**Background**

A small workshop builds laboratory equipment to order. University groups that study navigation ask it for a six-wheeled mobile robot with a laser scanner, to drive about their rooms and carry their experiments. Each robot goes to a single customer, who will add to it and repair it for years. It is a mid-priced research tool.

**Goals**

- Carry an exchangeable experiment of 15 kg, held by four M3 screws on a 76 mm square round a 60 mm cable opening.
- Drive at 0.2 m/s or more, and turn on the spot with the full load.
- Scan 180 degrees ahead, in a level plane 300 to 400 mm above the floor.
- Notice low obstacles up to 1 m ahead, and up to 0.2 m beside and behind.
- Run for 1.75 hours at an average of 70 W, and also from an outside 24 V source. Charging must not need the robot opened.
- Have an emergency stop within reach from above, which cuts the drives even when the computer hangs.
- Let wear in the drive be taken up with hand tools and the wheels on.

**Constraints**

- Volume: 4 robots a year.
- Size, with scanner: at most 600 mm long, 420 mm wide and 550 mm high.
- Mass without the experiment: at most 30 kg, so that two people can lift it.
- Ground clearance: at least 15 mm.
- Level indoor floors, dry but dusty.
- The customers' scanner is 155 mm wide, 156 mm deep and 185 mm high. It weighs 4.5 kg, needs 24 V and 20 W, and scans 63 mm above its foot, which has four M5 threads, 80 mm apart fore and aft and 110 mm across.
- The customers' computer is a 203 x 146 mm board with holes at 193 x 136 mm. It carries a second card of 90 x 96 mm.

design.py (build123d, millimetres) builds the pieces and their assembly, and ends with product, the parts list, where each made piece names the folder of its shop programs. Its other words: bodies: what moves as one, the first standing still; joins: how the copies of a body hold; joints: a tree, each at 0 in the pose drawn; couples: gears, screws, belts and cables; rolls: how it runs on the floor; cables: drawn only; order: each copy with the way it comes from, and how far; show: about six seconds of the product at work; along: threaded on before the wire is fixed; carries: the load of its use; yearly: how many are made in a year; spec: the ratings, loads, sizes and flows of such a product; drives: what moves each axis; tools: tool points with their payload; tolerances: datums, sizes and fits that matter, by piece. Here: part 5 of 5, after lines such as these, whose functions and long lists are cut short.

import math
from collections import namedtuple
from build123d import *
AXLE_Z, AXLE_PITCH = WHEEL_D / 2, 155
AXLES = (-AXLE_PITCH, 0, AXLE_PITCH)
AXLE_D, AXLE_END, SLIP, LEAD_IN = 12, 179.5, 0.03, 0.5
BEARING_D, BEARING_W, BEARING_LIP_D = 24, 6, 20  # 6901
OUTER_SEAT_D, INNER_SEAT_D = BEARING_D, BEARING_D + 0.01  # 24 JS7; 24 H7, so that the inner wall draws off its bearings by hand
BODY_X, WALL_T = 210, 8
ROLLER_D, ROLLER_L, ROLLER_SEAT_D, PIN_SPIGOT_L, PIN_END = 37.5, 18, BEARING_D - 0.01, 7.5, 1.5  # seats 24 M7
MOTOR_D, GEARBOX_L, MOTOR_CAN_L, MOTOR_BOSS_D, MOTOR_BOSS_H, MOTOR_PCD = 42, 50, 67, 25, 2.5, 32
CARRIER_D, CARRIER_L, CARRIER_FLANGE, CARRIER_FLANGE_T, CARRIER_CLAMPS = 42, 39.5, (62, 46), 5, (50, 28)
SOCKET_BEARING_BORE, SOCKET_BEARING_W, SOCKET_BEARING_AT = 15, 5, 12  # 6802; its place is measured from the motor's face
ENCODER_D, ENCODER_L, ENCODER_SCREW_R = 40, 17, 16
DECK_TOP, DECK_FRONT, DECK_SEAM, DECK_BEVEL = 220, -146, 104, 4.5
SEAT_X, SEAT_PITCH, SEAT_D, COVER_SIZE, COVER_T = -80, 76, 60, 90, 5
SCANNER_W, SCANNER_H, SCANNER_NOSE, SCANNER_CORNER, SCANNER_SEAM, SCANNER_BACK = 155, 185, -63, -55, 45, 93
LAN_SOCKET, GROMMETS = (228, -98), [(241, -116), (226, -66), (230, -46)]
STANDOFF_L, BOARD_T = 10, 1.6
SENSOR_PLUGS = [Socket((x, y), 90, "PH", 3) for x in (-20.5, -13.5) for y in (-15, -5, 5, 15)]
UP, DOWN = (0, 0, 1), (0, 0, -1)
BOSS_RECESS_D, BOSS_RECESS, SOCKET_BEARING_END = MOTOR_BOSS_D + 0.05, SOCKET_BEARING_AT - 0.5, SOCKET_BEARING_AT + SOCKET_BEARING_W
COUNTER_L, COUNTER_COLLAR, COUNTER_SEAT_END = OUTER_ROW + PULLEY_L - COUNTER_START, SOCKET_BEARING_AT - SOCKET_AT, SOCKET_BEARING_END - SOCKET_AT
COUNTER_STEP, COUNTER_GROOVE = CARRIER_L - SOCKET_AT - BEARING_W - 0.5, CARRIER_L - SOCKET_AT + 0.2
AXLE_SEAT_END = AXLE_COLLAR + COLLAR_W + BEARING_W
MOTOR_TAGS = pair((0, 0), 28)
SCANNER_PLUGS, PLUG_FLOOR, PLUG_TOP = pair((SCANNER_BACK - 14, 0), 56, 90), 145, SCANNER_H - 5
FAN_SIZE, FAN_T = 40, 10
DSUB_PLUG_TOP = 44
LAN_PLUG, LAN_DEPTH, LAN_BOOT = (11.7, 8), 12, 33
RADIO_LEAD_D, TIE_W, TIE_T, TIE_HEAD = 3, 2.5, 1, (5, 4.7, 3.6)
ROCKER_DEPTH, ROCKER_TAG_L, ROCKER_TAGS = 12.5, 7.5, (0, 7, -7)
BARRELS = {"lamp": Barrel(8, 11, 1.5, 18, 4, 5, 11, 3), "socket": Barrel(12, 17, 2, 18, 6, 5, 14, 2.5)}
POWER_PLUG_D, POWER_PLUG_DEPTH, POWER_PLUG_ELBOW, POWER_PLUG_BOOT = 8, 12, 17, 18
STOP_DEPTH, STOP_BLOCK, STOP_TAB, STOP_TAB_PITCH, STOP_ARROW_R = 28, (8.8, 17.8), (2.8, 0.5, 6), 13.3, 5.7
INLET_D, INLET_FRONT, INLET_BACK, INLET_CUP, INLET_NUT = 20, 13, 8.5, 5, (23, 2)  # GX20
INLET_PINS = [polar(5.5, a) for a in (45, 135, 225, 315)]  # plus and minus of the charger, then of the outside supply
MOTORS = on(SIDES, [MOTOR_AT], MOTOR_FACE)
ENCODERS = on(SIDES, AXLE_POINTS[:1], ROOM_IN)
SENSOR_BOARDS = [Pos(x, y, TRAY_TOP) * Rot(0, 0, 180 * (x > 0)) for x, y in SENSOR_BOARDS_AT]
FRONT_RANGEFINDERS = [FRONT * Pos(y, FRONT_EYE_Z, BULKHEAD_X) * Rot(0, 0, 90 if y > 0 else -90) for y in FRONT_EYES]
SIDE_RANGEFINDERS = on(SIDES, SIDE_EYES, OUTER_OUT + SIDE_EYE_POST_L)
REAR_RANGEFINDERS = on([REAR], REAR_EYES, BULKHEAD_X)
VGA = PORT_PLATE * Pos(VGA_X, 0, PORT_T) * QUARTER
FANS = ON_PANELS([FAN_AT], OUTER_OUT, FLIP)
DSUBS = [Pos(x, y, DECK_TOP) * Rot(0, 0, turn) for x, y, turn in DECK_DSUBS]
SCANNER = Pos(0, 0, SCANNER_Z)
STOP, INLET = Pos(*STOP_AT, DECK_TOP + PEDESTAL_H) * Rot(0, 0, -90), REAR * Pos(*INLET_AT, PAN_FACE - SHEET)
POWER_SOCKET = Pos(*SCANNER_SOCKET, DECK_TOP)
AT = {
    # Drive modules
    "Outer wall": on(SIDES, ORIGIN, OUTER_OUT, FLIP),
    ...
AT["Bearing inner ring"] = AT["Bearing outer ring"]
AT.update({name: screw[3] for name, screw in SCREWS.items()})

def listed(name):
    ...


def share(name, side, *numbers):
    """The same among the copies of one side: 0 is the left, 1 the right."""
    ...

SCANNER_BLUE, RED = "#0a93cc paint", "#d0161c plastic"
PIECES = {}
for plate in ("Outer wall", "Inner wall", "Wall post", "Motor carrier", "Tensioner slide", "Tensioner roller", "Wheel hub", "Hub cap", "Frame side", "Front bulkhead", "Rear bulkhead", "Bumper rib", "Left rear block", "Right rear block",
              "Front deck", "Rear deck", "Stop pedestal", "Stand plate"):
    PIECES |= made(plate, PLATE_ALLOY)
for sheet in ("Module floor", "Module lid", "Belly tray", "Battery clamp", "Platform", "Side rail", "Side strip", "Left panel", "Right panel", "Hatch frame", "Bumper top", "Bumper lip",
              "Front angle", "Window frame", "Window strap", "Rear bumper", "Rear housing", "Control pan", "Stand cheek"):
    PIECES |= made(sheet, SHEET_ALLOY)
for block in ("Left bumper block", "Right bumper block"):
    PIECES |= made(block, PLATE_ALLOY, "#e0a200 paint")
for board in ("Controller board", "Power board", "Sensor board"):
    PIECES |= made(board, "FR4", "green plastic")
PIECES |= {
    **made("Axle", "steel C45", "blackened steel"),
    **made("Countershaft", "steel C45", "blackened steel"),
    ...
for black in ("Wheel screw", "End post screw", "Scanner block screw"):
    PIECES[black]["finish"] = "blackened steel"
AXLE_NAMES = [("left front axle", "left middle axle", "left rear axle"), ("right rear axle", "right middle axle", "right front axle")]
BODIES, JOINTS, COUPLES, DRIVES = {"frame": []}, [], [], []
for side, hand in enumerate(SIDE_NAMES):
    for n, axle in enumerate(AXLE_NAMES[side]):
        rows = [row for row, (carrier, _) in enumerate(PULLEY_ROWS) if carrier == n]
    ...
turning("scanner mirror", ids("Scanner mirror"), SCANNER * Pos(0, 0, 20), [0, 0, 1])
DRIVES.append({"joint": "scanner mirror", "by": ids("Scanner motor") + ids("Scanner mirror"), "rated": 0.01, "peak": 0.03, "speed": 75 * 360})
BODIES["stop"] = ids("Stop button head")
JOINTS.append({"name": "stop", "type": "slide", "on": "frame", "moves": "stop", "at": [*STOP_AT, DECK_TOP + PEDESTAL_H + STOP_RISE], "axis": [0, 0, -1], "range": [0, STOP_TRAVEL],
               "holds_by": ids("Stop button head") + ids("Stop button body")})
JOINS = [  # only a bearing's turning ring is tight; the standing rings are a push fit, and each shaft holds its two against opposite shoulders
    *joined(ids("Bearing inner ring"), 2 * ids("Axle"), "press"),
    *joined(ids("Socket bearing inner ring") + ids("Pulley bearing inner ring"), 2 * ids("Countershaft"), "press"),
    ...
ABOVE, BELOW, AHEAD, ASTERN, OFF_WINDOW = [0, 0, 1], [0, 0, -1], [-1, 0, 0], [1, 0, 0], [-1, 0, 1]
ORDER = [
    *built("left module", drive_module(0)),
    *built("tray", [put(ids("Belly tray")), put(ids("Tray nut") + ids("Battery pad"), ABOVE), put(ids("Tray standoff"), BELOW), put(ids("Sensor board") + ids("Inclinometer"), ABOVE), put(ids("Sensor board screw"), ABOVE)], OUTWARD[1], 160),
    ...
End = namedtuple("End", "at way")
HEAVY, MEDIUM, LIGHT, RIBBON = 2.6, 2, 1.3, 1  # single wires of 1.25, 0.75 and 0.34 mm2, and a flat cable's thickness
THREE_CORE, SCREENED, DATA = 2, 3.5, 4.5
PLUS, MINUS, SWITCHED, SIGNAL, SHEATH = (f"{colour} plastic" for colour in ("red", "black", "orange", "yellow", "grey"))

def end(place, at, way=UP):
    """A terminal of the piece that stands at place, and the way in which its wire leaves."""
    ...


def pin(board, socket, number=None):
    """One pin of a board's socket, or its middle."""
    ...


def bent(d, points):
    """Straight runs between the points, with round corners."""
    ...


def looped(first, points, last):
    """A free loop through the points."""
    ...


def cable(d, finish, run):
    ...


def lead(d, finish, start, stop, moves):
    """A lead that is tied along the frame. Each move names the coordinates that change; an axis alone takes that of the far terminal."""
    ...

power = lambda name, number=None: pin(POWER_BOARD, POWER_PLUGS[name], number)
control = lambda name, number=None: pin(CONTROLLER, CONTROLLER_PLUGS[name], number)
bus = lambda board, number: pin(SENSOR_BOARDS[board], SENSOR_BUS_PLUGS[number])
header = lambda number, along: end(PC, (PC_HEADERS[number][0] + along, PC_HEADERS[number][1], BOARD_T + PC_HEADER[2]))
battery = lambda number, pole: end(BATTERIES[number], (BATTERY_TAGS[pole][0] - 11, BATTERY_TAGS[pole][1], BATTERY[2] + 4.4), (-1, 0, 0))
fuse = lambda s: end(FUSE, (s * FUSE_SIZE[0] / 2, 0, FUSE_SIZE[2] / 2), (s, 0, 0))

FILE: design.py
rocker = lambda number, tag: end((AT["Main switch"] + AT["Rocker switch"])[number], (0, ROCKER_TAGS[tag], -ROCKER_DEPTH - ROCKER_TAG_L), DOWN)
tag = lambda place, kind, s, way=DOWN: end(place, (s * BARRELS[kind].tag_pitch / 2, 0, -BARRELS[kind].length - (BARRELS[kind].tag_length if way == DOWN else 2)), way)
inlet = lambda number: end(INLET, (*INLET_PINS[number], -INLET_BACK - INLET_CUP), DOWN)
stop_tab = lambda s: end(STOP, (STOP_BLOCK[0] / 2, s * STOP_TAB_PITCH / 2, -STOP_DEPTH - STOP_TAB[2]), DOWN)
lamp = lambda number, s, way=DOWN: tag(AT["Indicator lamp"][number], "lamp", s, way)
motor = lambda side, number: end(MOTORS[side], (*MOTOR_TAGS[number], -GEARBOX_L - MOTOR_CAN_L - 4), (0, -1, 0))

encoder = lambda side: end(ENCODERS[side], (0, ENCODER_D / 2 + 3, 7.5), (0, 1, 0))
fan = lambda side: end(FANS[side], ((-1, 1)[side] * FAN_SIZE / 2, -10, FAN_T / 2), ((-1, 1)[side], 0, 0))
cups = lambda place, along=0: end(place, (along, 0, -11), DOWN)
video_input = end(AT["Frame grabber"][0], (0, -38, BOARD_T + 9))
eye = lambda place: end(place, (0, 9, 5))
side_eye = lambda number: end(SIDE_RANGEFINDERS[number], (0, 9, 0), DOWN)
eye_input = lambda board, number: pin(SENSOR_BOARDS[board], SENSOR_PLUGS[number])
on_grommet = lambda number, z: Vector(*GROMMETS[number], z)
scanner_plug = lambda number: end(SCANNER, (SCANNER_BACK + 8, SCANNER_PLUGS[number][1], PLUG_FLOOR + 22), (1, 0, 0))

RADIO_PLUG, PANEL_PLUG = (end(place, (0, 0, LAN_BOOT)) for place in AT["Patch plug"])
PATCH_D, STOWED_Z = 4.5, 201
PATCH_LEAD = [
    *looped(RADIO_PLUG, [(230, 14, 297), (231, -3, 306), (233, -26, 302), (235, -51, 291), (238, -75, 278), (240, -98, 262), (241, -112, 245)], End(on_grommet(0, DECK_TOP + 2), Vector(UP))),
    *bent(PATCH_D, [on_grommet(0, DECK_TOP + 2), on_grommet(0, STOWED_Z), (GROMMETS[0][0], -90, STOWED_Z), on_grommet(1, STOWED_Z), on_grommet(1, DECK_TOP)]),
    *looped(End(on_grommet(1, DECK_TOP), Vector(UP)), [(218, -67, 239), (201, -68, 257), (193, -71, 277), (196, -77, 298), (209, -86, 309), (223, -95, 300), (228, -98, 277)], PANEL_PLUG),
]

# Rails
#   24 V   two batteries in series, or the outside supply at the inlet, each behind a 10 A fuse; the main switch takes one of them; 8 A at full load
#   28 V   a charger of 2 A on the inlet's other two pins feeds the batteries through a diode, wherever the main switch stands
#   24 V   drives: 7.5 A fuse, then the controller's soft-start transistor and stop relay; 2.8 A for each motor, 3.5 A at the current limit
#   24 V   scanner: 2 A fuse and its rocker; 0.85 A
#    5 V   PC and frame grabber: 3 A fuse, the PC's rocker and a 5 A converter on the power board; 3.2 A
#   12 V   radio, fans and the camera of a top module: a 2 A converter behind the same rocker; 0.9 A
#    5 V   controller, encoders, sensor boards, rangefinders and inclinometer: a 2 A converter on the controller board; 0.85 A
# Each motor hangs on its own bridge and each encoder on its own input of the controller board. The stop button breaks the relay's coil, 17 mA behind a 0.2 A fuse: relay and transistor both cut the bridges,
# and the dropped relay brakes the motors through 2.2 ohms. The controller measures both sides of the contact, and after a stop waits for a new start command. There are no holding brakes.
# Each lamp is fed through a resistor; the drives' lamp hangs behind the relay. The leads are tied to each other and to the frame every 100 mm; of these ties only the one that relieves the radio's lead is drawn
# The rangefinders go to the sensor boards, which share the controller's RS-485 bus with the inclinometer. The scanner holds the driver and encoder of its mirror.
CABLES = [
    # Batteries, inlet and switches
    lead(HEAVY, MINUS, battery(0, 1), battery(1, 0), "X36 Y X"),
    lead(HEAVY, PLUS, battery(1, 1), fuse(-1), "X40 Y80,Z137.5 X94 X112,Y,Z X"),
    lead(HEAVY, PLUS, fuse(1), power("battery", 1), "X176 Z172 Y Z X"),
    lead(HEAVY, MINUS, battery(0, 0), power("battery", 2), "X40 Y-80,Z137.5 X174 Y,Z X"),
    lead(LIGHT, PLUS, inlet(0), power("charger", 1), "X166 Z Y X"),
    lead(LIGHT, MINUS, inlet(1), power("charger", 2), "X178 Z Y X"),
    lead(HEAVY, PLUS, inlet(2), power("inlet", 1), "X208 Z136 Y-58 Z X174 Y X"),
    lead(HEAVY, MINUS, inlet(3), power("inlet", 2), "X170 Z132 Y Z X"),
    lead(HEAVY, SWITCHED, rocker(0, 0), power("main switch", 1), "X176 Y-36 Z Y X"),
    lead(HEAVY, PLUS, rocker(0, 1), power("main switch", 2), "X172 Z152 Y Z X"),
    lead(HEAVY, PLUS, rocker(0, 2), power("main switch", 3), "X176 Y Z X"),
    lead(LIGHT, PLUS, rocker(1, 0), power("pc switch", 1), "X168 Y Z X"),
    lead(LIGHT, SWITCHED, rocker(1, 1), power("pc switch", 2), "X174 Y Z X"),
    lead(LIGHT, PLUS, rocker(2, 0), power("scanner switch", 1), "X182 Z186 Y Z X"),
    lead(LIGHT, SWITCHED, rocker(2, 1), power("scanner switch", 2), "X184 Z186 Y Z X"),
    # Lamps for main, PC and scanner, with one return; on the deck, each on a plug of its own, those for the drives and the outside supply
    lead(LIGHT, SIGNAL, lamp(0, 1), power("lamps", 2), "X178 Z172 Y Z X"),
    lead(LIGHT, SIGNAL, lamp(1, 1), power("lamps", 3), "X208 Z212 Y X186 Z X"),
    lead(LIGHT, SIGNAL, lamp(2, 1), power("lamps", 4), "X206 Z212 Y X186 Z X"),
    lead(LIGHT, MINUS, lamp(2, -1, (0, -1, 0)), lamp(1, -1, (0, -1, 0)), "Z176 Y Z"),
    lead(LIGHT, MINUS, lamp(1, -1, (0, 1, 0)), lamp(0, -1, (0, 1, 0)), "Z190 Y Z"),
    lead(LIGHT, MINUS, lamp(0, -1), power("lamps", 1), "X176 Z212 Y Z X"),
    lead(LIGHT, SIGNAL, lamp(3, 1), control("lamp", 1), "Z190 X174 Y Z180 X Z"),
    lead(LIGHT, MINUS, lamp(3, -1), control("lamp", 2), "Z188 X170 Y X Z"),
    lead(LIGHT, SIGNAL, lamp(4, 1), power("deck lamp", 3), "Z186 Y Z X"),
    lead(LIGHT, MINUS, lamp(4, -1), power("deck lamp", 1), "Z184 Y Z X"),
    # Drives
    lead(HEAVY, PLUS, power("drives", 1), control("supply", 1), "X166 Z184 X186 Y X Z"),
    lead(HEAVY, MINUS, power("drives", 2), control("supply", 2), "X172 Z182 Y40 X138 Y X Z"),
    lead(LIGHT, PLUS, stop_tab(1), control("stop", 1), "Z212 Y X Z"),
    lead(LIGHT, SWITCHED, stop_tab(-1), control("stop", 2), "Z210 Y X Z"),
    lead(MEDIUM, PLUS, motor(0, 0), control("left motor", 1), "Z80 X180 Y Z182 X Z"),
    lead(MEDIUM, MINUS, motor(0, 1), control("left motor", 2), "Z82 Y-28 X184 Z178 X Y Z"),
    lead(MEDIUM, PLUS, motor(1, 0), control("right motor", 1), "Z80 X-126 Y18 Z140 X168 Z178 X Y Z"),
    lead(MEDIUM, MINUS, motor(1, 1), control("right motor", 2), "Z78 X-184 Z150 X Z182 Y Z"),
    lead(SCREENED, SHEATH, encoder(0), control("left encoder"), "Z112 X-114 Y-58 Z140 X Y-82 Z180 Y Z"),
    lead(SCREENED, SHEATH, encoder(1), control("right encoder"), "Z110 X114 Y Z136 X168 Z180 X Z"),
    # Sensor bus
    lead(SCREENED, SHEATH, control("bus"), bus(0, 0), "Z180 Y-78 Z136 Y X-102 Z70 X Z"),
    lead(SCREENED, SHEATH, bus(0, 1), bus(1, 0), "Z60 Y Z"),
    lead(SCREENED, SHEATH, bus(1, 1), bus(2, 0), "Z136 X102 Z78 X Y Z"),
    lead(SCREENED, SHEATH, bus(2, 1), end(AT["Inclinometer"][0], (0, 0, 18)), "Z66 X106 Y X Z"),
    # Rangefinders
    lead(THREE_CORE, SHEATH, eye(FRONT_RANGEFINDERS[0]), eye_input(1, 3), "X-228 Z116 Y Z84 X Z"),
    lead(THREE_CORE, SHEATH, eye(FRONT_RANGEFINDERS[1]), eye_input(1, 6), "X-234 Y16 X-184 Z76 X Y Z"),
    lead(THREE_CORE, SHEATH, eye(FRONT_RANGEFINDERS[2]), eye_input(1, 2), "X-232 Y18 Z84 X-188 Y X Z"),
    lead(THREE_CORE, SHEATH, eye(FRONT_RANGEFINDERS[3]), eye_input(1, 1), "X-228 Z82 Y14 X-192 Y X Z"),
    lead(THREE_CORE, SHEATH, eye(FRONT_RANGEFINDERS[4]), eye_input(1, 0), "X-230 Y42 Z84 X Y Z"),
    lead(THREE_CORE, SHEATH, eye(FRONT_RANGEFINDERS[5]), eye_input(0, 7), "X-232 Y12 X-186 Z78 X Y Z"),
    lead(THREE_CORE, SHEATH, eye(FRONT_RANGEFINDERS[6]), eye_input(0, 3), "X-230 Y-42 X-206 Z80 Y X Z"),
    lead(THREE_CORE, SHEATH, eye(FRONT_RANGEFINDERS[7]), eye_input(0, 2), "X-232 Y-14 X-208 Z80 X Y Z"),
    lead(THREE_CORE, SHEATH, eye(FRONT_RANGEFINDERS[8]), eye_input(0, 1), "X-230 Y-48 Z84 X-196 Y-62 X Y Z"),
    lead(THREE_CORE, SHEATH, eye(FRONT_RANGEFINDERS[9]), eye_input(0, 4), "X-232 Y Z114 X-186 Z80 X Z"),
    lead(THREE_CORE, SHEATH, eye(FRONT_RANGEFINDERS[10]), eye_input(0, 0), "X-228 Z82 Y-46 X-194 Y-62 X Z52 Y Z"),
    lead(THREE_CORE, SHEATH, eye(REAR_RANGEFINDERS[0]), eye_input(2, 3), "X228 Y-44 X204 Y-62 Z74 X Y Z"),
    lead(THREE_CORE, SHEATH, eye(REAR_RANGEFINDERS[1]), eye_input(2, 1), "X228 Y-42 X188 Y Z78 X Z"),
    lead(THREE_CORE, SHEATH, eye(REAR_RANGEFINDERS[2]), eye_input(2, 0), "X228 Y44 X206 Y Z78 X Z"),
    lead(THREE_CORE, SHEATH, side_eye(0), eye_input(0, 5), "Y-154 X-126 X-110,Z115 Y Z76 X Z"),
    lead(THREE_CORE, SHEATH, side_eye(1), eye_input(2, 7), "Y-154 X126 X110,Z115 Y Z76 X Z"),
    lead(THREE_CORE, SHEATH, side_eye(2), eye_input(2, 4), "Y154 X126 X110,Z115 Y Z72 X Z"),
    lead(THREE_CORE, SHEATH, side_eye(3), eye_input(1, 7), "Y154 X-126 X-110,Z115 Y Z76 X Z"),
    # PC and its sockets; each of its two supply leads is a bundle of three wires
    lead(HEAVY, PLUS, power("pc", 2), header(2, 22), "X68 Z176 X Y Z"),
    lead(HEAVY, MINUS, power("pc", 5), header(2, 18), "X166 Z176 Y106 X Y Z"),
    lead(SCREENED, SHEATH, control("serial"), header(2, 8), "Z204 Y Z178 X Z"),
    lead(SCREENED, SHEATH, cups(DSUBS[5]), header(2, -4), "Z182 X Y Z"),
    lead(DATA, SHEATH, end(AT["Network socket"][0], (0, 0, -22), DOWN), header(2, -18), "Z182 X34 Y X Z"),
    lead(SCREENED, SHEATH, cups(DSUBS[1]), header(0, 18), "Z192 Y X Z"),
    lead(SCREENED, SHEATH, cups(DSUBS[2]), header(0, 6), "Z192 Y-38 X Y Z"),
    lead(SCREENED, SHEATH, cups(DSUBS[3]), header(0, -6), "Z192 X30 Y-90 X Y Z"),
    lead(SCREENED, SHEATH, cups(DSUBS[4]), header(0, -18), "Z188 X Y Z"),
    lead(DATA, SHEATH, cups(VGA), header(1, 20), "Y-104 X Y Z"),
    lead(SCREENED, SHEATH, end(AT["Mini-DIN socket"][0], (0, 0, -14), DOWN), header(1, 4), "Y-112 X Y Z"),
    lead(SCREENED, SHEATH, end(AT["Mini-DIN socket"][1], (0, 0, -14), DOWN), header(1, -8), "Y-106 Z208 X Y Z"),
    lead(RIBBON, SHEATH, end(AT["Card slot"][0], (0, 0, -8), DOWN), header(3, 20), "Z200 X Y Z"),
    # The first socket on the deck takes the camera of a top module: video, and 12 V
    lead(SCREENED, SHEATH, cups(DSUBS[0], -3), video_input, "Z196 Y X Z"),
    lead(THREE_CORE, MINUS, cups(DSUBS[0], 3), power("camera"), "Z200 Y Z X"),
    # Fans, radio and scanner
    lead(THREE_CORE, MINUS, fan(0), power("fans", 1.5), "X-20 Y-52 X50 Y X168 Z X"),
    lead(THREE_CORE, MINUS, fan(1), power("fans", 3.5), "X-22 Y112 Z Y X"),
    lead(RADIO_LEAD_D, MINUS, end(AT["Radio supply plug"][0], (0, -10, 8), (0, -1, 0)), power("radio"), "Y-46 Z200 X192 Y-10 X170 Z Y X"),
    cable(PATCH_D, RED, PATCH_LEAD),
    lead(LIGHT, SWITCHED, tag(POWER_SOCKET, "socket", 1), power("scanner", 1), "Z184 Y X178 Z X"),
    lead(LIGHT, MINUS, tag(POWER_SOCKET, "socket", -1), power("scanner", 3), "Z152 Y X172 Z X"),
    cable(4, MINUS, looped(scanner_plug(0), [(114, -22, 450), (118, -4, 425), (124, 20, 370), (142, 50, 305), (162, 62, 262), (159, 62, 245)], end(AT["Scanner supply plug"][0], (POWER_PLUG_BOOT, 0, POWER_PLUG_ELBOW), (1, 0, 0)))),
    cable(5, MINUS, looped(scanner_plug(1), [(119, 32, 448), (125, 48, 415), (124, 78, 350), (124, 93, 295)], end(DSUBS[5], (0, 0, DSUB_PLUG_TOP)))),
]

JS5, K5 = [-0.004, 0.004], [0, 0.009]  # the band of k5 begins 0.001 higher

product = {
    "name": "Elektron six-wheeled skid-steer research mobile robot with laser scanner",
    "yearly": 4,
    "pieces": {listed(name): piece for name, piece in PIECES.items()},
    "bodies": BODIES,
    "joins": JOINS,
    "joints": JOINTS,
    "couples": COUPLES,
    "drives": DRIVES,
    "rolls": {"along": AHEAD, "wheels": [[axle, share("Tyre", side, n)[0]] for side in range(2) for n, axle in enumerate(AXLE_NAMES[side])]},
    "tools": [{"on": "Deck cover-1", "at": [SEAT_X, 0, DECK_TOP + COVER_T], "payload_kg": 15}],  # a top module takes this cover's place and its four screws
    "carries": [{"on": ["Front deck-1"], "newtons": 150}],
    "cables": CABLES,
    "tolerances": {  # the seats are drawn at the middle of their bands, so that JS7 gives 24 H7 in the inner wall and 24 M7 in the rollers
        **{wall: {"general": "ISO 2768-mK", "features": [{"at": [x, AXLE_Z, WALL_T - BEARING_W / 2], "d": d, "size": "JS7", "position": 0.05} for x in AXLES]}
           for wall, d in (("Outer wall", OUTER_SEAT_D), ("Inner wall", INNER_SEAT_D))},
        "Axle": {"general": "ISO 2768-mK", "features": [{"at": [0, AXLE_D / 2, z], "size": size, "ra": 0.8} for z, size in ((BEARING_W / 2, JS5), (AXLE_SEAT_END - BEARING_W / 2, K5))]},
        "Countershaft": {"general": "ISO 2768-mK", "features": [{"at": [0, d / 2, z], "size": K5, "ra": 0.8} for d, z in ((SOCKET_BEARING_BORE, COUNTER_SEAT_END - 2), (AXLE_D, COUNTER_GROOVE - 3))]},
        "Motor carrier": {"general": "ISO 2768-mK", "features": [{"at": [0, 0, z], "d": BEARING_D, "size": "JS7"} for z in (SOCKET_BEARING_END - 2, CARRIER_L - BEARING_W / 2)]},
        "Tensioner roller": {"general": "ISO 2768-mK", "features": [{"at": [0, 0, z], "d": ROLLER_SEAT_D, "size": "JS7"} for z in (BEARING_W / 2, ROLLER_L - BEARING_W / 2)]},
        "together": [[bulkhead, "Outer wall"] for bulkhead in ("Front bulkhead", "Rear bulkhead")],  # the dowel holes are reamed through both with the chassis screwed up level
    },
    "order": ORDER,
    "show": [
        {"move": {"scanner mirror": 720}, "seconds": 0.5, "steady": True},
        {"move": {"roll": 500, "scanner mirror": 4320}, "seconds": 3},
        {"move": {"scanner mirror": 5040}, "seconds": 0.5, "steady": True},
        {"move": {"roll": 0, "scanner mirror": 8640}, "seconds": 3},
    ],
    "spec": {"grams": 28000, "volts": 24, "watts": 70, "run_hours": 1.75},
}
